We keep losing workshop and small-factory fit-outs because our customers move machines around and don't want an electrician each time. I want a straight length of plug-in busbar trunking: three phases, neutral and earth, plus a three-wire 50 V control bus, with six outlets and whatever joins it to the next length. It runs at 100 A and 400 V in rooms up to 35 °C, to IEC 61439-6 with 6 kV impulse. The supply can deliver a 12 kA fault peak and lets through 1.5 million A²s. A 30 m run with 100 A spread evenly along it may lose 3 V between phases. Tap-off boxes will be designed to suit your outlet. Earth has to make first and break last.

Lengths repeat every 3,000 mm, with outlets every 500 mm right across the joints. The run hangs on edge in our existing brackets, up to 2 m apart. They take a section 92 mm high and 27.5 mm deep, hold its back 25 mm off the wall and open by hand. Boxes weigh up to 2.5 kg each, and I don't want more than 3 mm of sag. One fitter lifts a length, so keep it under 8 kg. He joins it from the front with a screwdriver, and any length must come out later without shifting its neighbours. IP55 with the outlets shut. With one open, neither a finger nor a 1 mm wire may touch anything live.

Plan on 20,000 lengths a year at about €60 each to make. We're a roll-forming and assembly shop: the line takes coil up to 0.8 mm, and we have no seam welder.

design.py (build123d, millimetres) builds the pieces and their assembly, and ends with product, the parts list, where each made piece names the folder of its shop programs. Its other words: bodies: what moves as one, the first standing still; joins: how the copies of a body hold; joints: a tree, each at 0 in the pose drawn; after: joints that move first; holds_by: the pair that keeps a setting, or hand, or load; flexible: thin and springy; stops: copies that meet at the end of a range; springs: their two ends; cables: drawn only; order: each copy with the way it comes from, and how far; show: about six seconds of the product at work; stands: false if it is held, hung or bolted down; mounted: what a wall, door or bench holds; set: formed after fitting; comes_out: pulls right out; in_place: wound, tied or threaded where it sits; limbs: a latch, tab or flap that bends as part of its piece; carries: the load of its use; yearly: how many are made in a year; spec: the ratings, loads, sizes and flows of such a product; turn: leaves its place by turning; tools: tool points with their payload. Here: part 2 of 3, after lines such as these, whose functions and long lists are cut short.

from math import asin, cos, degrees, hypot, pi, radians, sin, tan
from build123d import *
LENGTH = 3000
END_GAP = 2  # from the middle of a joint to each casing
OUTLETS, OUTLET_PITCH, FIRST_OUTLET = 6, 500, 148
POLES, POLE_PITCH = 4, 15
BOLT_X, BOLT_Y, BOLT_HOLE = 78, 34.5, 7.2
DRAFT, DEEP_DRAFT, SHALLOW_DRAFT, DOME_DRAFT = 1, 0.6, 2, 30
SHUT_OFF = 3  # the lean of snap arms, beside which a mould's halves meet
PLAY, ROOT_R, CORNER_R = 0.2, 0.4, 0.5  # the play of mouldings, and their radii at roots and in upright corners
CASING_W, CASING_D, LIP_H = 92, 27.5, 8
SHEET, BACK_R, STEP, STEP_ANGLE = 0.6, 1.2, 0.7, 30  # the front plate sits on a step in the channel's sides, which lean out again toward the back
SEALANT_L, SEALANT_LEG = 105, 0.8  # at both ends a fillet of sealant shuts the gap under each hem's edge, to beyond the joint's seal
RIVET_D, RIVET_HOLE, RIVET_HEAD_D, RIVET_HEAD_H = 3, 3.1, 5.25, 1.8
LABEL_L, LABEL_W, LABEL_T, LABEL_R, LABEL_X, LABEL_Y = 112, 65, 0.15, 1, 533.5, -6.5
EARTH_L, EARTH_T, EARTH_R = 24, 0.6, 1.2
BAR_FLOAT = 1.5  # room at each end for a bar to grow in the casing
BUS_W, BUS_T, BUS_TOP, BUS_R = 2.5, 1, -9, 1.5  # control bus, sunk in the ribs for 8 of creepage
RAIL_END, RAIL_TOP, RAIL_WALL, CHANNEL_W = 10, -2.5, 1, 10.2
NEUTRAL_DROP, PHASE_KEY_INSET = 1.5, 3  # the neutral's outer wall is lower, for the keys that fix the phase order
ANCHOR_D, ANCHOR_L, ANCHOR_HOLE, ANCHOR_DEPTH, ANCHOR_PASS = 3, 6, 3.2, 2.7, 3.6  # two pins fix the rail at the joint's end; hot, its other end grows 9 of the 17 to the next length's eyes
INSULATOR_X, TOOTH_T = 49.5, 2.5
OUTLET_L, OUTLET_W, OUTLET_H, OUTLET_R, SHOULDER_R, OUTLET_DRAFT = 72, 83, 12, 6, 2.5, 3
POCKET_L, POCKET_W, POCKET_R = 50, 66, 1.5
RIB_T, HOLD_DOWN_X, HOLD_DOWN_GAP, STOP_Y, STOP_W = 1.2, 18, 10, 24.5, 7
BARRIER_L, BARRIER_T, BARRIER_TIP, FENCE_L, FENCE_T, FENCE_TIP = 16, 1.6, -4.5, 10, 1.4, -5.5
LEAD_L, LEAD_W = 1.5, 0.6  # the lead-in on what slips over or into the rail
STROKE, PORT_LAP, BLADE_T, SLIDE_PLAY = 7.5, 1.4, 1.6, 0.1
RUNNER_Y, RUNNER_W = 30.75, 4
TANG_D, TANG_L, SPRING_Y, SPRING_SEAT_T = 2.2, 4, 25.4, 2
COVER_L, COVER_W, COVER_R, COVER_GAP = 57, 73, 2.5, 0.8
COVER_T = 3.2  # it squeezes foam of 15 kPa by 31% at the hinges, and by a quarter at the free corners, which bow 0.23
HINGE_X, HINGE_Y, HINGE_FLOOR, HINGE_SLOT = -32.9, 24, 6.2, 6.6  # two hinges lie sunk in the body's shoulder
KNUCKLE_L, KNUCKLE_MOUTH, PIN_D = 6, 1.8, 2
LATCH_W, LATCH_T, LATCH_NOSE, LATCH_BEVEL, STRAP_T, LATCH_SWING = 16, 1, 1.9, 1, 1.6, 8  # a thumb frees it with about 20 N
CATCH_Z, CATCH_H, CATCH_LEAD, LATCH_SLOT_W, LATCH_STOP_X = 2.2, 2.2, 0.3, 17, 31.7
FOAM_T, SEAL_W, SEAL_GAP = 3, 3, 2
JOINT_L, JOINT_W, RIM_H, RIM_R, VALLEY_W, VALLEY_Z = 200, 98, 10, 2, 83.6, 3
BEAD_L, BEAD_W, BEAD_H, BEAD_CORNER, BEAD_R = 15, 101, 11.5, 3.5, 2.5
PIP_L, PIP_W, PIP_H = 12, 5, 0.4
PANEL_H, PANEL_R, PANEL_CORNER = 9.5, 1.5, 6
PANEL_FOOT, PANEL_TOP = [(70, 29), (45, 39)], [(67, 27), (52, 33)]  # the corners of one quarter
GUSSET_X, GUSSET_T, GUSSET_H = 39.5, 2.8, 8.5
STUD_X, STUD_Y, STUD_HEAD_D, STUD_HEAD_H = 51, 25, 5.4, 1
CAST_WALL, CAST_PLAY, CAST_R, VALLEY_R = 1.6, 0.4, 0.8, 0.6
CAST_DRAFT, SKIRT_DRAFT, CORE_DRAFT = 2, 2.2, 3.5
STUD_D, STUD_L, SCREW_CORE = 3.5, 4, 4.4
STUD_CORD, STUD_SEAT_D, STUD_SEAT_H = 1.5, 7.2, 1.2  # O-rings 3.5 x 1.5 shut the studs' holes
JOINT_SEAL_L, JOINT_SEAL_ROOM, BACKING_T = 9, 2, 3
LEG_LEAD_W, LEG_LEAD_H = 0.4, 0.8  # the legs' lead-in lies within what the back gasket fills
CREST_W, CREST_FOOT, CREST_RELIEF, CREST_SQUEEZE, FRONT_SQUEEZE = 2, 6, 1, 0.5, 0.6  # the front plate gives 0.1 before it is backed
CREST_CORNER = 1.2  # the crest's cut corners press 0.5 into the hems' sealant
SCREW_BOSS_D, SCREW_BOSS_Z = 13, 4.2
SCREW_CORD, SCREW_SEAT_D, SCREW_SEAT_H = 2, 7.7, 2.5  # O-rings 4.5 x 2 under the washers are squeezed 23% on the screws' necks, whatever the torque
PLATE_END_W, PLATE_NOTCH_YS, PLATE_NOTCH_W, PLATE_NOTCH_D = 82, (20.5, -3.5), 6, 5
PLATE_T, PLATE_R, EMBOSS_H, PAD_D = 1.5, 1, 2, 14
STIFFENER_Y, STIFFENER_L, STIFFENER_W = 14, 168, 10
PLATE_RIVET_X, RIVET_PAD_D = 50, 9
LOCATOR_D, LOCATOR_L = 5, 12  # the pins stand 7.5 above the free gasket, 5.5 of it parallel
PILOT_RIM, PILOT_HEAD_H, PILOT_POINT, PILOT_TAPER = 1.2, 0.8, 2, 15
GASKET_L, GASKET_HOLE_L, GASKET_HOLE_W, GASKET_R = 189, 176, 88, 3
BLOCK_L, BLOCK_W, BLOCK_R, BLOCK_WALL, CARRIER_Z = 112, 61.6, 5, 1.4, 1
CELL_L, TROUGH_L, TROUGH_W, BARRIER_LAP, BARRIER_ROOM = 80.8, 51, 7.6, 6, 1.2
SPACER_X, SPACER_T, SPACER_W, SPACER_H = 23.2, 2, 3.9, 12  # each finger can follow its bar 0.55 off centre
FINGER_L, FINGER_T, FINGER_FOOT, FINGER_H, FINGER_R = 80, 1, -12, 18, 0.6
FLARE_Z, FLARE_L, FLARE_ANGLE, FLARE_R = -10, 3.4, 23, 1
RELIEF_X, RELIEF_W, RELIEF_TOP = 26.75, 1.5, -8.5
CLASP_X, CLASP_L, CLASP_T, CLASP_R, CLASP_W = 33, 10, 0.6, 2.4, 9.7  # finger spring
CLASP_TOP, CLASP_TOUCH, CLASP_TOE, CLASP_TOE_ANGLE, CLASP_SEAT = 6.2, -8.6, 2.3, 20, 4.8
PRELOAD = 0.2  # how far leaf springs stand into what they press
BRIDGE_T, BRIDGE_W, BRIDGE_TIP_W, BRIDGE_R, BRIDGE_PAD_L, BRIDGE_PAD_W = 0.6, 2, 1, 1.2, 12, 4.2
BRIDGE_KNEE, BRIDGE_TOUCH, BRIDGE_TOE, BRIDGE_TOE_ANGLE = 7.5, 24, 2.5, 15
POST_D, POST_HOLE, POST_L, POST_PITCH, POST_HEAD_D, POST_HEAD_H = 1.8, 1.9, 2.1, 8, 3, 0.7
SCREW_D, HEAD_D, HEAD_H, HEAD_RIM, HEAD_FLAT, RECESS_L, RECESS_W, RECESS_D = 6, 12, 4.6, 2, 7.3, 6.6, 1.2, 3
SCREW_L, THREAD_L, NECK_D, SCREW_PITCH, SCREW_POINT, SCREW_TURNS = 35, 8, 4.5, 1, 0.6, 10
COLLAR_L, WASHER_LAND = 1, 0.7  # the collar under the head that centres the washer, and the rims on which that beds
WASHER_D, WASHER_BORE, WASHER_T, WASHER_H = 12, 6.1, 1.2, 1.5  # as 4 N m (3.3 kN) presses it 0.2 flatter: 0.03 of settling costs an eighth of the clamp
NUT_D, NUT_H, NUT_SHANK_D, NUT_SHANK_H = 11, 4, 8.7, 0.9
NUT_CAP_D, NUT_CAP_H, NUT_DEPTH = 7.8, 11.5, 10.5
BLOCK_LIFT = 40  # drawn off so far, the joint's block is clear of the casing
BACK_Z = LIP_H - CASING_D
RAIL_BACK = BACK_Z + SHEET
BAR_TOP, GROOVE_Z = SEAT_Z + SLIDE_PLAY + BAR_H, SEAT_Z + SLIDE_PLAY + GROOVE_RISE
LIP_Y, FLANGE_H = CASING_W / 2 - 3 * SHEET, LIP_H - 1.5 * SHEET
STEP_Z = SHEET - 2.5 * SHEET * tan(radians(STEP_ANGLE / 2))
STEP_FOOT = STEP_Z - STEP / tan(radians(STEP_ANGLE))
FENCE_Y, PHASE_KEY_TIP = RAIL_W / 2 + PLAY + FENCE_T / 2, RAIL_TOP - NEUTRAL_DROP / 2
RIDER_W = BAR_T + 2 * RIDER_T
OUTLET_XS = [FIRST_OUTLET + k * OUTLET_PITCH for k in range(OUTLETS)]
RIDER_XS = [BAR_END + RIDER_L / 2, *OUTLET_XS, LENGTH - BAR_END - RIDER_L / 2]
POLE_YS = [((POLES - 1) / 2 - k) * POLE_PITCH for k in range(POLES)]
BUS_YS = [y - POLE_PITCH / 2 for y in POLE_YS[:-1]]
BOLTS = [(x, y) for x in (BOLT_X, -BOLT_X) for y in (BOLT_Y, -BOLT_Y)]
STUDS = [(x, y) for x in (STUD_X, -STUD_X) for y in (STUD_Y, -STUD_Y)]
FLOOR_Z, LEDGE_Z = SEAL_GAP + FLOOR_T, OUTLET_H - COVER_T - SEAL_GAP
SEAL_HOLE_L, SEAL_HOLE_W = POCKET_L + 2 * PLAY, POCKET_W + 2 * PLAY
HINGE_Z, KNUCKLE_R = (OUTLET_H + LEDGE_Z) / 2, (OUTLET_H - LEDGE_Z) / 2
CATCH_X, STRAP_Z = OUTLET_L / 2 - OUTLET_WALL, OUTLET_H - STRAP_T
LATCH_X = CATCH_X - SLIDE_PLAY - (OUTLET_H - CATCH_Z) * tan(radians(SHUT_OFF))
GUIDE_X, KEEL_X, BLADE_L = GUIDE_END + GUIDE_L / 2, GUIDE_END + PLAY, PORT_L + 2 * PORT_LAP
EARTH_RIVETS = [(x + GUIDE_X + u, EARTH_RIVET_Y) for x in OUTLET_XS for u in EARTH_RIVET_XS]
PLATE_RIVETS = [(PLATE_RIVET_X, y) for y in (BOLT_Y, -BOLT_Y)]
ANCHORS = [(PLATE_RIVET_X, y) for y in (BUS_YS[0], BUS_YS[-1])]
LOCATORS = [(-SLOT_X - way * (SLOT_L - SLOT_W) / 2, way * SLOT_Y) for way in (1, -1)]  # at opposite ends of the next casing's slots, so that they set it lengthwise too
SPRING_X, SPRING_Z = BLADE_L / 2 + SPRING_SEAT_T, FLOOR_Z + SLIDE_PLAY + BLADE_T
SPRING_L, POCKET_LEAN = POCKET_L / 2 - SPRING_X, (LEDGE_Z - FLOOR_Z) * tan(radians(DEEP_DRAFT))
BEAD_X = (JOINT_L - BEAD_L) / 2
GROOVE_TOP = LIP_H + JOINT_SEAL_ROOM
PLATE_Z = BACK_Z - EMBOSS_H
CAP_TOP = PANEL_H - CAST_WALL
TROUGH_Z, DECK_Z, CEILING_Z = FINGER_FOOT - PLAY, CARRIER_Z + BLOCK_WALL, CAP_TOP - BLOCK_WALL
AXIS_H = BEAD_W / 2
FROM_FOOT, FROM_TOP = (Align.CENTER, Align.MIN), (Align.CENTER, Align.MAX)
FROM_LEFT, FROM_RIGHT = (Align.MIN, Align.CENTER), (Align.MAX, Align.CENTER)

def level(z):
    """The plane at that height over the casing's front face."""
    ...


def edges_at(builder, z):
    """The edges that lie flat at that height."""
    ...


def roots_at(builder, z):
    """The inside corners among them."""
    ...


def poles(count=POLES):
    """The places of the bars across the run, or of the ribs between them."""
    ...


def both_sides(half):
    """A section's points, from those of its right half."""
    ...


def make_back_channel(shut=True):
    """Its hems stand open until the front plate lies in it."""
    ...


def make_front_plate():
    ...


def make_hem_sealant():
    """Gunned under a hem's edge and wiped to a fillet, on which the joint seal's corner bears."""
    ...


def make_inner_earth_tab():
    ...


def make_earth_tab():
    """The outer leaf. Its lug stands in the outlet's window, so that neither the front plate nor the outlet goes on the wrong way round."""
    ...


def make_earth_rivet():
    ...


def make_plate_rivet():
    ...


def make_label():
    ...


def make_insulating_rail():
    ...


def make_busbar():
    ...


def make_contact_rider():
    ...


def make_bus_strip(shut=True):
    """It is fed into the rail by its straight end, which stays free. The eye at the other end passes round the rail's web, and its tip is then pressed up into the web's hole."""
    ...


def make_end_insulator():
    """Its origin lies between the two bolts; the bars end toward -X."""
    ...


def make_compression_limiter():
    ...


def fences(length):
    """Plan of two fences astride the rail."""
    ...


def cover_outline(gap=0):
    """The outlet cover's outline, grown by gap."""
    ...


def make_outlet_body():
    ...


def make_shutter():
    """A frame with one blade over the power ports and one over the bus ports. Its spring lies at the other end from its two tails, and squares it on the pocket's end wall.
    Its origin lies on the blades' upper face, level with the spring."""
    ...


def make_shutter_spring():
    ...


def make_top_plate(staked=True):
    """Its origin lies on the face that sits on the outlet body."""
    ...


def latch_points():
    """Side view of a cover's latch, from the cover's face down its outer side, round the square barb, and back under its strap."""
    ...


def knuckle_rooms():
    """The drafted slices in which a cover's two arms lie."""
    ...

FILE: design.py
def make_outlet_cover():
    outline, rooms = cover_outline(), knuckle_rooms()
    with BuildPart() as cover:
        extrude(level(OUTLET_H) * outline, amount=-COVER_T, taper=DRAFT)
        with BuildSketch(Plane.XZ.offset(HINGE_Y), Plane.XZ.offset(-HINGE_Y)):  # arms, whose knuckles snap over the body's pins along the run, square to the seal's push
            with Locations((HINGE_X, OUTLET_H - COVER_T / 2)):
                Rectangle(-HINGE_X, COVER_T, align=FROM_LEFT)
            with Locations((HINGE_X, HINGE_Z)):
                Circle(KNUCKLE_R)
                Circle((PIN_D + PLAY) / 2, mode=Mode.SUBTRACT)
                Rectangle(KNUCKLE_R, KNUCKLE_MOUTH, align=FROM_RIGHT, mode=Mode.SUBTRACT)
            with Locations((HINGE_X - KNUCKLE_R, HINGE_Z)):  # the mouth's lead-in
                Trapezoid(KNUCKLE_MOUTH + 2 * LEAD_W, LEAD_L, 90 - DOME_DRAFT, rotation=-90, align=FROM_FOOT, mode=Mode.SUBTRACT)
        arms = extrude(amount=KNUCKLE_L, both=True, mode=Mode.PRIVATE)
        add(arms & rooms)
        with BuildSketch(Plane.XZ):  # a latch at the free edge clicks shut and holds it against the seal; pressed in from the side, it is the grip
            Polygon(*latch_points(), align=None)
        latch = extrude(amount=LATCH_W, both=True, mode=Mode.PRIVATE)
        with BuildSketch(level(OUTLET_H)):
            Rectangle(2 * OUTLET_L, LATCH_W)
        add(latch & extrude(amount=-OUTLET_H, taper=DEEP_DRAFT, mode=Mode.PRIVATE))
        fillet(edges_at(cover, STRAP_Z).filter_by(Axis.Y).filter_by_position(Axis.X, 0, CATCH_X), COVER_GAP)
    return cover.part


def make_outlet_seal():
    with BuildPart() as seal:
        with BuildSketch():
            RectangleRounded(SEAL_HOLE_L + 2 * SEAL_W, SEAL_HOLE_W + 2 * SEAL_W, POCKET_R + SEAL_W)
            RectangleRounded(SEAL_HOLE_L, SEAL_HOLE_W, POCKET_R, mode=Mode.SUBTRACT)
        extrude(amount=FOAM_T)
    return seal.part


def panel_outline(corners, inset=0):
    """An outline of the joint cover's raised panel, from the corners of one quarter."""
    with BuildSketch(mode=Mode.PRIVATE) as outline:
        Polygon(*both_sides([*[(x, -y) for x, y in reversed(corners)], *corners]), align=None)
        if inset:
            offset(amount=-inset, kind=Kind.INTERSECTION)
        fillet(outline.vertices(), PANEL_CORNER - inset)
    return outline.sketch


def casing_room():
    """Section of the room for the casing in the joint cover, from the skirts' edges over the lips to the front face."""
    outer, inner, top = CASING_W / 2 + CAST_PLAY, LIP_Y - CAST_PLAY, LIP_H + CAST_PLAY
    with BuildSketch(Plane.YZ, mode=Mode.PRIVATE) as room:
        Polygon(*both_sides([(outer + (top - BACK_Z) * tan(radians(SKIRT_DRAFT)), BACK_Z), (outer, top), (inner, top), (inner - top * tan(radians(CORE_DRAFT)), 0)]), align=None)
        fillet(room.vertices().filter_by_position(Axis.Y, -PLAY, RIM_H), CAST_R)
    return room.sketch


def seal_groove():
    """The room inside an end bead, about the bead's middle; a rib stands in it to back the seal between the casing's lips."""
    with BuildPart(mode=Mode.PRIVATE) as groove:
        with BuildSketch(level(GROOVE_TOP)):
            RectangleRounded(JOINT_SEAL_L, CASING_W + 2 * JOINT_SEAL_ROOM, CAST_R + PLAY)
        extrude(amount=BACK_Z - GROOVE_TOP, taper=-CAST_DRAFT)
        with BuildSketch(level(GROOVE_TOP)):
            RectangleRounded(BACKING_T, 2 * (LIP_Y - JOINT_SEAL_ROOM), CAST_R)
        extrude(amount=-LIP_H, taper=CORE_DRAFT, mode=Mode.SUBTRACT)
        fillet(groove.edges().group_by(Axis.Z)[-1], CAST_R)
    return groove.part


def make_joint_cover(tapped=True):
    panel = [level(VALLEY_Z) * panel_outline(PANEL_FOOT), level(PANEL_H) * panel_outline(PANEL_TOP)]
    room = [level(0) * panel_outline(PANEL_FOOT, CAST_WALL / 2), level(CAP_TOP) * panel_outline(PANEL_TOP, CAST_WALL * 0.75)]
    section, groove = casing_room(), seal_groove()
    with BuildPart() as cover:
        with BuildSketch(level(BACK_Z)):
            Rectangle(2 * BEAD_X, JOINT_W)
        extrude(amount=RIM_H - BACK_Z, taper=DRAFT)
        with BuildSketch(level(RIM_H)):  # the valley between the rims that cover the casing's lips
            Rectangle(JOINT_L, VALLEY_W)
        extrude(amount=VALLEY_Z - RIM_H, taper=CAST_DRAFT, mode=Mode.SUBTRACT)
        fillet(cover.edges().filter_by(Axis.X).group_by(Axis.Z)[-1], RIM_R)
        loft(panel)
        fillet(edges_at(cover, PANEL_H), PANEL_R)
        with BuildSketch(level(VALLEY_Z)):
            with GridLocations(2 * GUSSET_X, 0, 2, 1):
                Rectangle(GUSSET_T, VALLEY_W + 2 * CAST_WALL)
        extrude(amount=GUSSET_H - VALLEY_Z, taper=CAST_DRAFT)
        with BuildSketch(level(BACK_Z)):  # end beads house the seals; they run right back to the parting
            with GridLocations(2 * BEAD_X, 0, 2, 1):
                RectangleRounded(BEAD_L, BEAD_W, BEAD_CORNER)
        beads = extrude(amount=BEAD_H - BACK_Z, taper=DRAFT, mode=Mode.PRIVATE)
        add([bead.fillet(BEAD_R, bead.edges().group_by(Axis.Z)[-1]) for bead in beads.solids()])
        fillet(edges_at(cover, VALLEY_Z), VALLEY_R)
        with BuildSketch(level(BEAD_H)):
            with GridLocations(2 * BEAD_X, 0, 2, 1):
                SlotOverall(PIP_L, PIP_W, rotation=90)
        extrude(amount=PIP_H, taper=DOME_DRAFT)

        # Room for the two casings, the contact block and the seals
        extrude(section, amount=JOINT_L / 2, both=True, mode=Mode.SUBTRACT)
        loft(room, mode=Mode.SUBTRACT)
        fillet(edges_at(cover, CAP_TOP), CAST_R)
        with GridLocations(2 * BEAD_X, 0, 2, 1):
            add(groove, mode=Mode.SUBTRACT)

        with BuildSketch(level(SCREW_BOSS_Z)):  # bosses under the screws' washers
            with Locations(*BOLTS):
                Circle(SCREW_BOSS_D / 2)
        extrude(amount=VALLEY_Z - SCREW_BOSS_Z, taper=-CORE_DRAFT)
        with BuildSketch(level(SCREW_BOSS_Z)):  # glands of the O-rings on the screws' necks
            with Locations(*BOLTS):
                Circle(SCREW_SEAT_D / 2)
        extrude(amount=-SCREW_SEAT_H, taper=CORE_DRAFT, mode=Mode.SUBTRACT)
        fillet(edges_at(cover, SCREW_BOSS_Z).filter_by(lambda edge: edge.length < pi * HEAD_D), CORNER_R)
        with BuildSketch(level(VALLEY_Z)):  # tapped M6: a screw's thread is run through, and it then hangs captive by its neck
            with Locations(*BOLTS):
                Circle((SCREW_D if tapped else SCREW_CORE) / 2)
        extrude(amount=-VALLEY_Z, taper=0 if tapped else -CORE_DRAFT, mode=Mode.SUBTRACT)
        with BuildSketch(level(PANEL_H)):
            with Locations(*STUDS):
                Circle((STUD_D + PLAY) / 2)
        extrude(amount=-CAST_WALL, taper=-CORE_DRAFT, mode=Mode.SUBTRACT)
    return cover.part


def make_joint_seal():
    """Goes on from the front, and follows the casing's sides, hems and face. Its crest is squeezed, and spreads into the relief on both sides."""
    def bore(gap):
        side, inner, top = CASING_W / 2 + gap, LIP_Y - gap, LIP_H + gap
        face = gap + CREST_SQUEEZE - FRONT_SQUEEZE
        return both_sides([(side + LEG_LEAD_W, BACK_Z), (side, BACK_Z + LEG_LEAD_H), (side - STEP, STEP_FOOT), (side, STEP_Z),
                           (side, top), (inner, top), (inner, face + CREST_CORNER), (inner - CREST_CORNER, face)])

    groove, rib, flank = seal_groove(), LIP_Y - JOINT_SEAL_ROOM, JOINT_SEAL_L / 2 + (GROOVE_TOP - BACK_Z) * tan(radians(CAST_DRAFT)) + PLAY
    lean = tan(radians(CORE_DRAFT))
    with BuildPart() as seal:
        add(groove)
        with BuildSketch(Plane.YZ):  # it lies against the backing rib's edge and ends
            Polygon(*both_sides([(rib - LIP_H * lean, JOINT_SEAL_ROOM), (rib - CAST_R * lean, GROOVE_TOP - CAST_R), (rib + CAST_R, GROOVE_TOP)]), align=None)
        extrude(amount=flank, both=True, mode=Mode.SUBTRACT)
        for x, gap in both_sides([(flank, CREST_RELIEF), (CREST_FOOT / 2, CREST_RELIEF), (CREST_W / 2, -CREST_SQUEEZE)]):
            with BuildSketch(Plane.YZ.offset(x)):
                Polygon(*bore(gap), align=None)
        loft(ruled=True, mode=Mode.SUBTRACT)
    return seal.part


def back_plate_points():
    """The back plate's outline; both ends are notched alike."""
    end, floor = JOINT_L / 2, JOINT_L / 2 - PLATE_NOTCH_D
    notches = [(x, way * PLATE_NOTCH_W / 2 - y) for y in PLATE_NOTCH_YS for x, way in ((end, -1), (floor, -1), (floor, 1), (end, 1))]
    half = [(floor, -JOINT_W / 2), (end, -PLATE_END_W / 2), *notches, (end, PLATE_END_W / 2), (floor, JOINT_W / 2)]
    return [*half, *[(-x, -y) for x, y in half]]


def make_back_plate():
    """Its origin lies on the face toward the casing. The bolts' pads bear on both casings and carry the earth across the joint."""
    with BuildPart() as plate:
        with BuildSketch() as outline:
            Polygon(*back_plate_points(), align=None)
            fillet(outline.vertices(), PLATE_R)
        extrude(amount=-PLATE_T)
        for z, mode in ((0, Mode.ADD), (-PLATE_T, Mode.SUBTRACT)):
            with BuildSketch(level(z)):  # embossed pads, and two ribs that stiffen the joint
                with Locations(*BOLTS):
                    Circle(PAD_D / 2 + EMBOSS_H)
                with Locations(*PLATE_RIVETS):
                    Circle(RIVET_PAD_D / 2 + EMBOSS_H)
                with GridLocations(0, 2 * STIFFENER_Y, 1, 2):
                    SlotOverall(STIFFENER_L + 2 * EMBOSS_H, STIFFENER_W + 2 * EMBOSS_H)
            extrude(amount=EMBOSS_H, taper=45, mode=mode)
        with Locations(*BOLTS):
            Hole(NUT_SHANK_D / 2)
        with Locations(*PLATE_RIVETS):  # two rivets keep it on its own length while the joint is open
            Hole(RIVET_HOLE / 2)
        with Locations(*LOCATORS):  # for the pins that carry the next casing and line up its bolt holes
            Hole(LOCATOR_D / 2)
        with Locations(*ANCHORS):  # for the pins that fix the rail
            Hole(ANCHOR_D / 2)
    return plate.part


def pilot_pin(d, length):
    """A self-clinching pin with a tapered point; its origin lies under the head."""
    tip = d / 2 - PILOT_POINT * tan(radians(PILOT_TAPER))
    with BuildPart() as pin:
        with BuildSketch(Plane.XZ):
            Polygon((0, -PILOT_HEAD_H), (d / 2 + PILOT_RIM, -PILOT_HEAD_H), (d / 2 + PILOT_RIM, 0), (d / 2, 0), (d / 2, length - PILOT_POINT), (tip, length), (0, length), align=None)
        revolve(axis=Axis.Z)
    return pin.part


def make_locating_pin():
    return pilot_pin(LOCATOR_D, LOCATOR_L)


def make_rail_pin():
    return pilot_pin(ANCHOR_D, ANCHOR_L)


def make_back_gasket():
    with BuildPart() as gasket:
        with BuildSketch():
            RectangleRounded(GASKET_L, JOINT_W, PLATE_R)
            RectangleRounded(GASKET_HOLE_L, GASKET_HOLE_W, GASKET_R, mode=Mode.SUBTRACT)
        extrude(amount=FOAM_T)
    return gasket.part


def make_contact_carrier(staked=True):
    depth, deck = TROUGH_Z - RIB_T - CARRIER_Z, TROUGH_L + 2 * RIB_T
    start, reach = TROUGH_L / 2 - BARRIER_LAP, INSULATOR_X - BARRIER_ROOM
    fence_plan = fences(2 * reach)
    with BuildPart() as carrier:
        with BuildSketch(level(CARRIER_Z)):
            RectangleRounded(BLOCK_L, BLOCK_W, BLOCK_R)
        extrude(amount=BLOCK_WALL)
        with BuildSketch(level(DECK_Z)):  # a cell for each pair of fingers
            with poles():
                RectangleRounded(CELL_L + 2 * RIB_T, CHANNEL_W + 2 * RIB_T, RIB_T)
        extrude(amount=CEILING_Z - PLAY - DECK_Z, taper=DEEP_DRAFT)
        with BuildSketch(level(CARRIER_Z)):
            with poles():
                RectangleRounded(CELL_L, CHANNEL_W, CORNER_R)
        cells = extrude(amount=CEILING_Z - CARRIER_Z, taper=-DEEP_DRAFT, mode=Mode.PRIVATE)
        split(cells, bisect_by=level(DECK_Z), mode=Mode.SUBTRACT)
        fillet(roots_at(carrier, DECK_Z), ROOT_R)
        with BuildSketch(level(CARRIER_Z)):  # troughs carry the fingers across the gap between two rails, and centre them before the bars meet them
            with poles():
                Rectangle(deck, CHANNEL_W - 2 * PLAY)
        troughs = extrude(amount=depth, taper=DEEP_DRAFT, mode=Mode.PRIVATE)
        with BuildSketch(level(CARRIER_Z)):
            Rectangle(TROUGH_L, BLOCK_W)
        troughs &= extrude(amount=depth, taper=SHUT_OFF, mode=Mode.PRIVATE)
        add([trough.chamfer(LEAD_W, None, trough.edges().filter_by(Axis.X).group_by(Axis.Z)[0]) for trough in troughs.solids()])
        with BuildSketch(level(CARRIER_Z)):  # barriers between the poles
            with GridLocations(reach + start, POLE_PITCH, 2, POLES - 1):
                SlotOverall(reach - start, BARRIER_T)
        extrude(amount=BARRIER_TIP - CARRIER_Z, taper=DRAFT)
        extrude(level(CARRIER_Z) * fence_plan, amount=FENCE_TIP - CARRIER_Z, taper=DRAFT)
        chamfer(edges_at(carrier, FENCE_TIP).filter_by(Axis.X).filter_by_position(Axis.Y, -FENCE_Y, FENCE_Y), LEAD_W)
        fillet(edges_at(carrier, CARRIER_Z).filter_by(lambda e: abs(e.center().X) < reach + PLAY and abs(e.center().Y) < BLOCK_W / 2 - PLAY), ROOT_R)
        with BuildSketch(level(CARRIER_Z)):  # two keys pass over the rail's low wall, and strike the other wall if the phases are reversed
            with Locations((0, FENCE_Y)), GridLocations(2 * (reach - PHASE_KEY_INSET), 0, 2, 1):
                Rectangle(RIB_T, FENCE_T / 2 + RAIL_WALL, align=FROM_TOP)
        extrude(amount=PHASE_KEY_TIP - CARRIER_Z, taper=DRAFT)
        with BuildSketch(level(CARRIER_Z)) as openings:  # openings for the fingers' ends and their springs
            with poles():
                RectangleRounded(CELL_L, CHANNEL_W, CORNER_R)
            Rectangle(deck, BLOCK_W, mode=Mode.SUBTRACT)
            fillet(openings.vertices(Select.LAST), CORNER_R)
        extrude(amount=BLOCK_WALL + 2 * ROOT_R, taper=-DEEP_DRAFT, mode=Mode.SUBTRACT)
        with BuildSketch(level(TROUGH_Z)):
            with poles():
                Rectangle(deck, TROUGH_W)
        extrude(amount=DECK_Z - TROUGH_Z, taper=-DEEP_DRAFT, mode=Mode.SUBTRACT)
        with BuildSketch(level(TROUGH_Z)):  # spacers keep each pair open for the bars, and apart under a fault's pull
            with GridLocations(SPACER_X, POLE_PITCH, 3, POLES):
                Rectangle(SPACER_T, SPACER_W)
        extrude(amount=SPACER_H, taper=DEEP_DRAFT)
        fillet(roots_at(carrier, TROUGH_Z), ROOT_R)
        with BuildSketch(level(CARRIER_Z)):  # posts, staked over the bus bridges
            with GridLocations(POST_PITCH, POLE_PITCH, 2, POLES - 1):
                Circle(POST_D / 2)
        extrude(amount=-BRIDGE_T if staked else -POST_L)
        fillet(carrier.edges(Select.LAST).group_by(Axis.Z)[-1], PLAY)
        if staked:
            with BuildSketch(level(CARRIER_Z - BRIDGE_T)):
                with GridLocations(POST_PITCH, POLE_PITCH, 2, POLES - 1):
                    Circle(POST_HEAD_D / 2)
            extrude(amount=-POST_HEAD_H, taper=DOME_DRAFT)
    return carrier.part

def make_carrier_cap(staked=True):
    frame_l = CELL_L + 3 * RIB_T + 2 * (ROOT_R + PLAY)
    with BuildPart() as cap:
        with BuildSketch(level(DECK_Z)):
            RectangleRounded(BLOCK_L, BLOCK_W, BLOCK_R)
        extrude(amount=CAP_TOP - DECK_Z, taper=DRAFT)
        with BuildSketch(level(DECK_Z), mode=Mode.PRIVATE) as pockets:  # ribs between and round the cells locate it, and are welded to the carrier like its rim
            RectangleRounded(BLOCK_L - 2 * BLOCK_WALL, BLOCK_W - 2 * BLOCK_WALL, BLOCK_R - BLOCK_WALL)
            with poles(POLES - 1):
                Rectangle(frame_l, RIB_T, mode=Mode.SUBTRACT)
            with GridLocations(frame_l, 0, 2, 1):
                Rectangle(RIB_T, BLOCK_W, mode=Mode.SUBTRACT)
            fillet(pockets.vertices().filter_by_position(Axis.X, -frame_l / 2 - RIB_T, frame_l / 2 + RIB_T), 2 * ROOT_R)
        first, *cells, last = pockets.sketch.faces().sort_by(Axis.X)
        for faces, ceiling in ((cells, CEILING_Z), ([first, last], CEILING_Z - STUD_SEAT_H)):
            extrude(faces, amount=ceiling - DECK_Z, taper=DRAFT, mode=Mode.SUBTRACT)
            fillet(edges_at(cap, ceiling), ROOT_R)
        with BuildSketch(level(CAP_TOP)):  # seats of the studs' O-rings
            with Locations(*STUDS):
                Circle(STUD_SEAT_D / 2)
        extrude(amount=-STUD_SEAT_H, taper=DRAFT, mode=Mode.SUBTRACT)
        with BuildSketch(level(CAP_TOP - STUD_SEAT_H)):  # studs, staked over the joint cover
            with Locations(*STUDS):
                Circle(STUD_D / 2)
        extrude(amount=STUD_SEAT_H + (CAST_WALL if staked else STUD_L), taper=DEEP_DRAFT)
        fillet(roots_at(cap, CAP_TOP - STUD_SEAT_H), PLAY)
        if staked:
            with BuildSketch(level(PANEL_H)):
                with Locations(*STUDS):
                    Circle(STUD_HEAD_D / 2)
            extrude(amount=STUD_HEAD_H)
            fillet(cap.edges().group_by(Axis.Z)[-1], STUD_HEAD_H - PLAY)
    return cap.part


def finger_points():
    """The middle line of a contact finger's jaws, from its top to their flared edge."""
    middle, flare = (RIDER_W + FINGER_T) / 2, radians(FLARE_ANGLE)
    return [(middle, FINGER_FOOT + FINGER_H), (middle, FLARE_Z), (middle + FLARE_L * sin(flare), FLARE_Z - FLARE_L * cos(flare))]


def make_contact_finger():
    """A flared jaw at each end goes over a rider from the front. Its origin lies on the bar's middle plane, so that the other finger of a pair is this one turned about Z."""
    with BuildPart() as finger:
        with BuildSketch(Plane.YZ.offset(RELIEF_X)):
            with BuildLine():
                FilletPolyline(*finger_points(), radius=FLARE_R + FINGER_T / 2)
            trace(line_width=FINGER_T)
        extrude(amount=FINGER_L / 2 - RELIEF_X, dir=(1, 0, 0))
        mirror(about=Plane.YZ)
        with BuildSketch(Plane.YZ):  # the flat middle stands in the carrier's trough
            with Locations(finger_points()[0]):
                Rectangle(FINGER_T, FINGER_H, align=FROM_TOP)
        extrude(amount=RELIEF_X, both=True)
        with BuildSketch(Plane.XZ):
            with Locations((CLASP_X, CLASP_SEAT), (-CLASP_X, CLASP_SEAT)):  # notches that locate the springs
                RectangleRounded(CLASP_L + 2 * PLAY, FINGER_H, FINGER_R, align=FROM_FOOT)
            with Locations((RELIEF_X, RELIEF_TOP), (-RELIEF_X, RELIEF_TOP)):  # reliefs beside the flares
                RectangleRounded(RELIEF_W, FINGER_H, FINGER_R, align=FROM_TOP)
        extrude(amount=CHANNEL_W, both=True, mode=Mode.SUBTRACT)
    return finger.part


def finger_spring_points():
    """Right half of the finger spring's middle line, from the toe to the back."""
    touch, toe = RIDER_W / 2 + FINGER_T + CLASP_T / 2 - PRELOAD, radians(CLASP_TOE_ANGLE)
    return [(touch + CLASP_TOE * sin(toe), CLASP_TOUCH - CLASP_TOE * cos(toe)), (touch, CLASP_TOUCH), ((CLASP_W - CLASP_T) / 2, CLASP_TOP - CLASP_T / 2)]


def make_finger_spring():
    with BuildPart() as spring:
        with BuildSketch(Plane.YZ):
            with BuildLine():
                FilletPolyline(*both_sides(finger_spring_points()), radius=CLASP_R + CLASP_T / 2)
            trace(line_width=CLASP_T)
        extrude(amount=CLASP_L / 2, both=True)
    return spring.part


def bus_bridge_points():
    """Right half of the bus bridge's middle line, from the toe to the pad."""
    low, toe = BUS_TOP + BRIDGE_T / 2 - 2 * PRELOAD, radians(BRIDGE_TOE_ANGLE)
    return [(BRIDGE_TOUCH + BRIDGE_TOE * cos(toe), low + BRIDGE_TOE * sin(toe)), (BRIDGE_TOUCH, low), (BRIDGE_KNEE, CARRIER_Z - BRIDGE_T / 2)]


def make_bus_bridge():
    edge = [(BRIDGE_PAD_L / 2, BRIDGE_PAD_W / 2), (BRIDGE_PAD_L / 2, BRIDGE_W / 2), (BRIDGE_TOUCH + BRIDGE_TOE, BRIDGE_TIP_W / 2)]
    with BuildPart() as bridge:
        with BuildSketch(Plane.XZ):
            with BuildLine():
                FilletPolyline(*both_sides(bus_bridge_points()), radius=BRIDGE_R + BRIDGE_T / 2)
            trace(line_width=BRIDGE_T)
        extrude(amount=BRIDGE_PAD_W, both=True)
        with BuildSketch(level(CARRIER_Z)) as plan:  # the arms taper, to pass between the rail's nibs
            Polygon(*both_sides([*[(x, -y) for x, y in edge], *reversed(edge)]), align=None)
            fillet(plan.vertices().filter_by(lambda v: abs(v.X) < BRIDGE_KNEE and abs(v.Y) < BRIDGE_W), BRIDGE_T)
        extrude(amount=-CASING_D, mode=Mode.INTERSECT)
        with GridLocations(POST_PITCH, 0, 2, 1):
            Hole(POST_HOLE / 2)
    return bridge.part


def o_ring(bore, cord):
    with BuildPart() as ring:
        with BuildSketch(Plane.XZ):
            with Locations(((bore + cord) / 2, 0)):
                Circle(cord / 2)
        revolve(axis=Axis.Z)
    return ring.part


def make_screw_seal():
    return o_ring(NECK_D, SCREW_CORD)


def make_stud_seal():
    return o_ring(STUD_D, STUD_CORD)


def make_joint_screw():
    with BuildPart() as screw:
        with BuildSketch(Plane.XZ):
            with BuildLine():
                Polyline((HEAD_FLAT / 2, HEAD_H), (0, HEAD_H), (0, -SCREW_L), (SCREW_D / 2 - SCREW_POINT, -SCREW_L),
                         (SCREW_D / 2, SCREW_POINT - SCREW_L), (SCREW_D / 2, THREAD_L - SCREW_L), (NECK_D / 2, THREAD_L + SCREW_POINT - SCREW_L),
                         (NECK_D / 2, -COLLAR_L), (SCREW_D / 2, -COLLAR_L), (SCREW_D / 2, 0), (HEAD_D / 2, 0), (HEAD_D / 2, HEAD_RIM))
                TangentArc((HEAD_D / 2, HEAD_RIM), (HEAD_FLAT / 2, HEAD_H), tangent=(0, 1))
            make_face()
        revolve(axis=Axis.Z)
        with BuildSketch(Plane.XZ, Plane.YZ):  # cross recess
            Polygon(*both_sides([(RECESS_W, HEAD_H - RECESS_D), (RECESS_L / 2, HEAD_H)]), align=None)
        extrude(amount=RECESS_W / 2, both=True, mode=Mode.SUBTRACT)
    return screw.part


def make_conical_washer():
    """It keeps the clamp, and with it the earth path, as the joint settles; its serrations lock the screw."""
    with BuildPart() as washer:
        with BuildSketch(Plane.XZ):
            Polygon((WASHER_D / 2, 0), (WASHER_D / 2, WASHER_T), (WASHER_BORE / 2 + WASHER_LAND, WASHER_H), (WASHER_BORE / 2, WASHER_H),
                    (WASHER_BORE / 2, WASHER_H - WASHER_T), (WASHER_D / 2 - WASHER_LAND, 0), align=None)
        revolve(axis=Axis.Z)
    return washer.part


def make_clinch_nut():
    with BuildPart() as nut:
        with BuildSketch():
            Circle(NUT_D / 2)
        extrude(amount=NUT_H)
        with BuildSketch():
            Circle(NUT_SHANK_D / 2)
        extrude(amount=-NUT_SHANK_H)
        with BuildSketch():  # its shut end keeps water out of the thread
            Circle(NUT_CAP_D / 2)
        extrude(amount=NUT_CAP_H)
        with BuildSketch(level(NUT_DEPTH)):
            Circle(SCREW_D / 2)
        extrude(amount=-NUT_DEPTH - NUT_SHANK_H, mode=Mode.SUBTRACT)
    return nut.part


def point(x, y=0, z=0):
    """A place on the run in the product's frame: the run stands on edge with its outlets toward -y."""
    return [x, -z, AXIS_H + y]


def at(x, y=0, z=0):
    return Location(point(x, y, z), (90, 0, 0))


if __name__ == "__main__":
    bar, rider, bus_strip, insulator = make_busbar(), make_contact_rider(), make_bus_strip(), make_end_insulator()
    limiter, earth_tab, earth_rivet, plate_rivet = make_compression_limiter(), make_earth_tab(), make_earth_rivet(), make_plate_rivet()
    outlet_body, shutter, shutter_spring, top_plate = make_outlet_body(), make_shutter(), make_shutter_spring(), make_top_plate()
    outlet_cover, outlet_seal, joint_seal = make_outlet_cover(), make_outlet_seal(), make_joint_seal()
    finger, finger_spring, bus_bridge = make_contact_finger(), make_finger_spring(), make_bus_bridge()
    screw, nut, screw_seal, stud_seal = make_joint_screw(), make_clinch_nut(), make_screw_seal(), make_stud_seal()
    inner_earth_tab, sealant, washer, locating_pin, rail_pin = make_inner_earth_tab(), make_hem_sealant(), make_conical_washer(), make_locating_pin(), make_rail_pin()
    assembly = Compound(children=[
        at(LENGTH / 2) * make_back_channel(),  # Back channel-1
        at(LENGTH / 2) * make_front_plate(),  # Front plate-1
        *[at(x) * Rot(0, 0, turn) * sealant for x in (END_GAP + SEALANT_L / 2, LENGTH - END_GAP - SEALANT_L / 2) for turn in (0, 180)],  # Hem sealant
        *[at(x + GUIDE_X) * inner_earth_tab for x in OUTLET_XS],  # Inner earth tab
        *[at(x + GUIDE_X) * earth_tab for x in OUTLET_XS],  # Earth tab
        *[at(x, y, RAIL_BACK + 2 * EARTH_T) * earth_rivet for x, y in EARTH_RIVETS],  # Earth rivet
        at(LABEL_X, LABEL_Y) * make_label(),  # Label-1
        at(LENGTH / 2) * make_insulating_rail(),  # Insulating rail-1
        *[at(LENGTH / 2, y, BAR_TOP) * bar for y in POLE_YS],  # Busbar
        *[at(x, y, BAR_TOP) * rider for y in POLE_YS for x in RIDER_XS],  # Contact rider
        *[at(LENGTH / 2, y, BUS_TOP - BUS_T / 2) * bus_strip for y in BUS_YS],  # Bus strip
        at(BOLT_X) * insulator,  # End insulator-1
        at(LENGTH - BOLT_X) * Rot(0, 0, 180) * insulator,  # End insulator-2
        *[at(x, y, RAIL_BACK) * limiter for x in (BOLT_X, LENGTH - BOLT_X) for y in (BOLT_Y, -BOLT_Y)],  # Compression limiter
        *[at(x) * outlet_body for x in OUTLET_XS],  # Outlet body
        *[at(x, 0, SPRING_Z) * shutter for x in OUTLET_XS],  # Shutter
        *[at(x + SPRING_X, SPRING_Y, SPRING_Z) * Rot(0, 90, 0) * shutter_spring for x in OUTLET_XS],  # Shutter spring
        *[at(x, 0, LEDGE_Z) * top_plate for x in OUTLET_XS],  # Top plate
        *[at(x) * outlet_cover for x in OUTLET_XS],  # Outlet cover
        *[at(x, 0, z) * outlet_seal for z in (LEDGE_Z, 0) for x in OUTLET_XS],  # Outlet seal
        at(0) * make_joint_cover(),  # Joint cover-1
        *[at(x) * joint_seal for x in (BEAD_X, -BEAD_X)],  # Joint seal
        at(0, 0, PLATE_Z) * make_back_plate(),  # Back plate-1
        *[at(x, y, RAIL_BACK) * plate_rivet for x, y in PLATE_RIVETS],  # Plate rivet
        *[at(x, y, PLATE_Z - PLATE_T) * locating_pin for x, y in LOCATORS],  # Locating pin
        *[at(x, y, BACK_Z - PLATE_T) * rail_pin for x, y in ANCHORS],  # Rail pin
        at(0, 0, PLATE_Z) * make_back_gasket(),  # Back gasket-1
        at(0) * make_contact_carrier(),  # Contact carrier-1
        at(0) * make_carrier_cap(),  # Carrier cap-1
        *[at(0, y) * Rot(0, 0, turn) * finger for y in POLE_YS for turn in (0, 180)],  # Contact finger
        *[at(x, y) * finger_spring for y in POLE_YS for x in (CLASP_X, -CLASP_X)],  # Finger spring
        *[at(0, y) * bus_bridge for y in BUS_YS],  # Bus bridge
        *[at(x, y, SCREW_BOSS_Z + WASHER_H) * screw for x, y in BOLTS],  # Joint screw
        *[at(x, y, SCREW_BOSS_Z) * washer for x, y in BOLTS],  # Conical washer
        *[at(x, y, SCREW_BOSS_Z - SCREW_SEAT_H + SCREW_CORD / 2) * screw_seal for x, y in BOLTS],  # Screw seal
        *[at(x, y, CAP_TOP - STUD_SEAT_H / 2) * stud_seal for x, y in STUDS],  # Stud seal
        *[at(x, y, BACK_Z - PLATE_T) * Rot(180, 0, 0) * nut for x, y in BOLTS],  # Clinch nut
    ])


def copies(name, count, first=1):
    return [f"{name}-{k}" for k in range(first, first + count)]


def swing(reach, z, radius=0):
    """How far an outlet cover opens until its face lands on an edge of that radius, whose middle lies at that reach from the hinge and at that height."""
    return round(180 - degrees(asin((z - HINGE_Z) / reach) + asin((KNUCKLE_R + radius) / reach)), 2)


FRONT, REAR, LEFT, RIGHT, UP = [0, -1, 0], [0, 1, 0], [-1, 0, 0], [1, 0, 0], [0, 0, 1]
EACH_OUTLET = list(enumerate(OUTLET_XS, 1))
EACH_POLE = list(enumerate(("N", "L1", "L2", "L3"), 1))
LATCHES_PRESSED = {f"latch {k}": LATCH_SWING for k, _ in EACH_OUTLET}
EACH_SCREW = [(k, x, y) for k, (x, y) in enumerate(BOLTS, 1)]
SCREWS_UNDONE = {f"screw {k}": 360 * SCREW_TURNS for k, _, _ in EACH_SCREW}
SCREWS_OUT = {screw: angle + 360 * BLOCK_LIFT / SCREW_PITCH for screw, angle in SCREWS_UNDONE.items()}
CLINCHED = [*copies("Clinch nut", len(BOLTS)), *copies("Locating pin", len(LOCATORS)), *copies("Rail pin", len(ANCHORS))]
RIDERS = {k: copies("Contact rider", len(RIDER_XS), (k - 1) * len(RIDER_XS) + 1) for k, _ in EACH_POLE}
COVER_REACH = hypot(LATCH_X - LATCH_BEVEL - HINGE_X, KNUCKLE_R)
BEAD_REACH = FIRST_OUTLET + HINGE_X - JOINT_L / 2 + BEAD_R + (BEAD_H - BEAD_R - BACK_Z) * tan(radians(DRAFT))
COVER_RESTS = [(1, "Joint cover-1", swing(BEAD_REACH, BEAD_H - BEAD_R, BEAD_R)), (2, "Label-1", swing(COVER_REACH, LABEL_T)),
               *[(k, "Front plate-1", swing(COVER_REACH, 0)) for k, _ in EACH_OUTLET[2:]]]
WHITE_PAINT, WHITE_PLASTIC = "#f0f0f1 paint", "#f0f0f1 plastic"

product = {
    "name": "Straight busbar trunking length, 100 A, 3 m, six outlets",
    "yearly": 20000,
    "pieces": {
        "Back channel": {"folder": "back_channel", "material": "galvanised steel DX51D", "finish": WHITE_PAINT, "set": True},
        "Front plate": {"folder": "front_plate", "material": "galvanised steel DX51D", "finish": WHITE_PAINT},
        "Hem sealant": {"folder": "hem_sealant", "material": "silicone", "finish": WHITE_PLASTIC},
        "Earth tab": {"folder": "earth_tab", "material": "beryllium copper", "finish": "silver", "flexible": True},  # both leaves: C17410 mill-hardened strip, 50% IACS
        "Inner earth tab": {"folder": "inner_earth_tab", "material": "beryllium copper", "finish": "silver", "flexible": True},
        "Label": {"folder": "label", "material": "polyester film", "finish": "#e8e8f2 plastic"},
        "Insulating rail": {"folder": "insulating_rail", "material": "PC-ABS V0", "finish": WHITE_PLASTIC},
        "Busbar": {"folder": "busbar", "material": "aluminium 6101-T6", "finish": "aluminium"},
        "Contact rider": {"folder": "contact_rider", "material": "aluminium 1350", "finish": "brass"},  # roll-bonded aluminium and copper strip with a silvered copper face; brass only names its golden look
        "Bus strip": {"folder": "bus_strip", "material": "copper ETP", "finish": "silver", "set": True},  # the wire is bought silvered
        "End insulator": {"folder": "end_insulator", "material": "PA6-GF30 V0", "finish": "black plastic"},
        "Outlet body": {"folder": "outlet_body", "material": "PC-ABS V0", "finish": WHITE_PLASTIC},
        "Shutter": {"folder": "shutter", "material": "PBT-GF30 V0", "finish": "dark grey plastic"},
        "Shutter spring": {"folder": "shutter_spring", "material": "stainless steel 304", "finish": "stainless steel"},
        "Top plate": {"folder": "top_plate", "material": "PC-ABS V0", "finish": WHITE_PLASTIC, "set": True},
        "Outlet cover": {"folder": "outlet_cover", "material": "PC-ABS V0", "finish": WHITE_PLASTIC},
        "Outlet seal": {"folder": "outlet_seal", "material": "foam", "finish": "grey foam"},  # soft closed-cell EPDM, self-adhesive on one face
        "Joint cover": {"folder": "joint_cover", "material": "aluminium A380", "finish": WHITE_PAINT},
        "Joint seal": {"folder": "joint_seal", "material": "rubber EPDM", "finish": "grey rubber"},  # 40 Shore A, wiped with silicone
        "Back plate": {"folder": "back_plate", "material": "galvanised steel DX51D", "finish": "zinc steel"},
        "Back gasket": {"folder": "back_gasket", "material": "foam", "finish": "grey foam"},  # soft closed-cell EPDM, self-adhesive on one face
        "Contact carrier": {"folder": "contact_carrier", "material": "PA6-GF30 V0", "finish": "black plastic", "set": True},
        "Carrier cap": {"folder": "carrier_cap", "material": "PA6-GF30 V0", "finish": "black plastic", "set": True},
        "Contact finger": {"folder": "contact_finger", "material": "copper ETP", "finish": "silver"},
        "Finger spring": {"folder": "finger_spring", "material": "stainless spring steel 301", "finish": "stainless steel", "flexible": True},
        "Bus bridge": {"folder": "bus_bridge", "material": "phosphor bronze", "finish": "silver", "flexible": True},  # fingers and bridges get contact grease
        "Screw seal": {"bought": "ORING 4.5x2", "material": "rubber EPDM", "finish": "black rubber"},
        "Stud seal": {"bought": "ORING 3.5x1.5", "material": "rubber EPDM", "finish": "black rubber"},
        "Joint screw": {"bought": "DIN 7964 captive pan head screw M6x35, reduced shank", "material": "bolt steel 23MnB4", "finish": "zinc steel", "grams": 8.6,
                        "threads": [{"male": True, "d": SCREW_D, "pitch": SCREW_PITCH, "from": [0, 0, THREAD_L - SCREW_L], "to": [0, 0, -SCREW_L]}]},
        "Conical washer": {"bought": "NF E 25-511 Z serrated conical spring lock washer M6, 12 x 6.1 x 1.2, zinc flake", "material": "spring steel", "finish": "zinc steel", "grams": 0.8},  # drawn as it sits, and plain
        "Locating pin": {"bought": "self-clinching pilot pin 5 x 12, raised head", "material": "bolt steel 23MnB4", "finish": "zinc steel", "grams": 2.1},
        "Rail pin": {"bought": "self-clinching pilot pin 3 x 6, raised head", "material": "bolt steel 23MnB4", "finish": "zinc steel", "grams": 0.45},
        "Compression limiter": {"bought": "compression limiter, 11 x 7 x 18.3, black zinc plated, serrated ends", "material": "mild steel S235", "finish": "blackened steel", "grams": 8.1},  # its ends are drawn plain
        "Clinch nut": {"bought": "blind self-clinching nut M6", "material": "cold-heading steel C10C", "finish": "zinc steel", "grams": 3.7,
                       "threads": [{"male": False, "d": SCREW_D, "pitch": SCREW_PITCH, "from": [0, 0, -NUT_SHANK_H], "to": [0, 0, NUT_DEPTH]}]},
        "Earth rivet": {"bought": "RIVET 3x1.8", "finish": "zinc steel"},
        "Plate rivet": {"bought": "RIVET 3x2.1", "finish": "zinc steel"},
    },
    "bodies": {
        "casing": ["Back channel-1"],
        **{f"cover {k}": [f"Outlet cover-{k}"] for k, _ in EACH_OUTLET},
        **{f"shutter {k}": [f"Shutter-{k}"] for k, _ in EACH_OUTLET},
        **{f"bar {pole}": [f"Busbar-{k}", *RIDERS[k]] for k, pole in EACH_POLE},
        "block": ["Joint cover-1", "Contact carrier-1", "Carrier cap-1", *copies("Joint seal", 2), *copies("Contact finger", 2 * POLES), *copies("Finger spring", 2 * POLES),
                  *copies("Bus bridge", POLES - 1), *copies("Stud seal", len(STUDS))],
        **{f"screw {k}": [f"Joint screw-{k}", f"Conical washer-{k}", f"Screw seal-{k}"] for k, _, _ in EACH_SCREW},
    },
    "joins": [
        ["Back channel-1", "Front plate-1", "crimp"],  # the flattened hems press bare zinc on bare zinc; a thread of mastic fills the fold, and isn't drawn
        *[[bead, "Front plate-1", "glue"] for bead in copies("Hem sealant", 4)],
        *[[strip, "Insulating rail-1", "stake"] for strip in copies("Bus strip", POLES - 1)],  # the eye is pressed shut; the rail grows along the rest of the strip
        ["Label-1", "Front plate-1", "glue"],  # self-adhesive
        *[[rider, f"Busbar-{k}", "weld"] for k, _ in EACH_POLE for rider in RIDERS[k]],  # resistance welds
        *[[f"Outlet body-{k}", "Front plate-1", "snap"] for k, _ in EACH_OUTLET],
        *[[f"Top plate-{k}", f"Outlet body-{k}", "stake"] for k, _ in EACH_OUTLET],
        *[[f"Outlet seal-{n}", f"Outlet body-{k}", "glue"] for k, _ in EACH_OUTLET for n in (k, k + OUTLETS)],
        *[["Contact carrier-1", bridge, "stake"] for bridge in copies("Bus bridge", POLES - 1)],
        ["Carrier cap-1", "Contact carrier-1", "weld"],  # ultrasonic; the ridge that melts isn't drawn
        ["Carrier cap-1", "Joint cover-1", "stake"],
        *[[seal, "Joint cover-1", "glue"] for seal in copies("Joint seal", 2)],
        ["Back gasket-1", "Back plate-1", "glue"],
        *[[fastener, "Back plate-1", "press"] for fastener in CLINCHED],  # self-clinching: the plate flows into a knurl and an undercut, which aren't drawn
    ],
    "joints": [
        *[{"name": f"cover {k}", "type": "hinge", "on": "casing", "moves": f"cover {k}", "at": point(OUTLET_XS[k - 1] + HINGE_X, 0, HINGE_Z), "axis": [0, 0, -1],
           "range": [0, angle], "after": {f"latch {k}": LATCH_SWING}, "holds_by": [f"Outlet cover-{k}", f"Outlet body-{k}"]} for k, _, angle in COVER_RESTS],  # the latch holds it shut; open, it swings freely
        *[{"name": f"shutter {k}", "type": "slide", "on": "casing", "moves": f"shutter {k}", "at": point(x, RUNNER_Y, SPRING_Z), "axis": RIGHT,
           "range": [0, STROKE]} for k, x in EACH_OUTLET],
        *[{"name": f"expansion {pole}", "type": "slide", "on": "casing", "moves": f"bar {pole}", "at": point(LENGTH / 2, POLE_YS[k - 1], GROOVE_Z), "axis": RIGHT,
           "range": [-BAR_FLOAT, BAR_FLOAT], "holds_by": "load"} for k, pole in EACH_POLE],
        {"name": "block", "type": "slide", "on": "casing", "moves": "block", "at": point(0), "axis": FRONT, "range": [0, BLOCK_LIFT], "after": SCREWS_OUT, "comes_out": True},
        *[{"name": f"screw {k}", "type": "screw", "on": "casing", "moves": f"screw {k}", "at": point(x, y, BACK_Z - PLATE_T), "axis": FRONT,
           "pitch": SCREW_PITCH, "range": [0, SCREWS_OUT[f"screw {k}"]], "comes_out": True} for k, x, y in EACH_SCREW],  # ten turns free them, and they ride out captive in the block; going in, they draw the fingers onto the riders
    ],
    "limbs": [{"name": f"latch {k}", "of": f"Outlet cover-{k}", "at": point(x + LATCH_X - LATCH_T / 2, 0, STRAP_Z), "axis": UP, "range": [0, LATCH_SWING],
               "box": [[LATCH_STOP_X, -LATCH_W, 0], [OUTLET_L / 2, LATCH_W, STRAP_Z - SLIDE_PLAY]]} for k, x in EACH_OUTLET],
    "stops": [
        {"joint": "block", "at": 0, "between": ["Joint cover-1", "Front plate-1"]},
        *[{"joint": f"cover {k}", "at": angle, "between": [f"Outlet cover-{k}", rest]} for k, rest, angle in COVER_RESTS],
        *[{"joint": f"shutter {k}", "at": end, "between": [f"Shutter-{k}", f"Outlet body-{k}"]} for k, _ in EACH_OUTLET for end in (0, STROKE)],
        *[{"joint": f"expansion {pole}", "at": BAR_FLOAT, "between": [RIDERS[k][0], "End insulator-1"]} for k, pole in EACH_POLE],
        *[{"joint": f"expansion {pole}", "at": -BAR_FLOAT, "between": [RIDERS[k][-1], "End insulator-2"]} for k, pole in EACH_POLE],
    ],
    "springs": [{"copy": f"Shutter spring-{k}", "from": [f"shutter {k}", point(x + SPRING_X, SPRING_Y, SPRING_Z)],
                 "to": ["casing", point(x + SPRING_X + SPRING_L, SPRING_Y, SPRING_Z)]} for k, x in EACH_OUTLET],
    # Supply: 230 to 500 V AC, 100 A, from the neighbouring length through fingers, riders and bars to the six outlets.
    # Earth: from the neighbouring casing through the back plate's pads and the back channel to the jaw that is riveted on it at each outlet.
    # Control bus: 50 V signals through the three bus bridges and strips. No conductor is a cable.
    "cables": [],
    "order": [
        *[{"group": f"bar {pole}", "steps": [{"put": [f"Busbar-{k}"]}, {"put": RIDERS[k], "from": FRONT, "travel": 20}]} for k, pole in EACH_POLE],
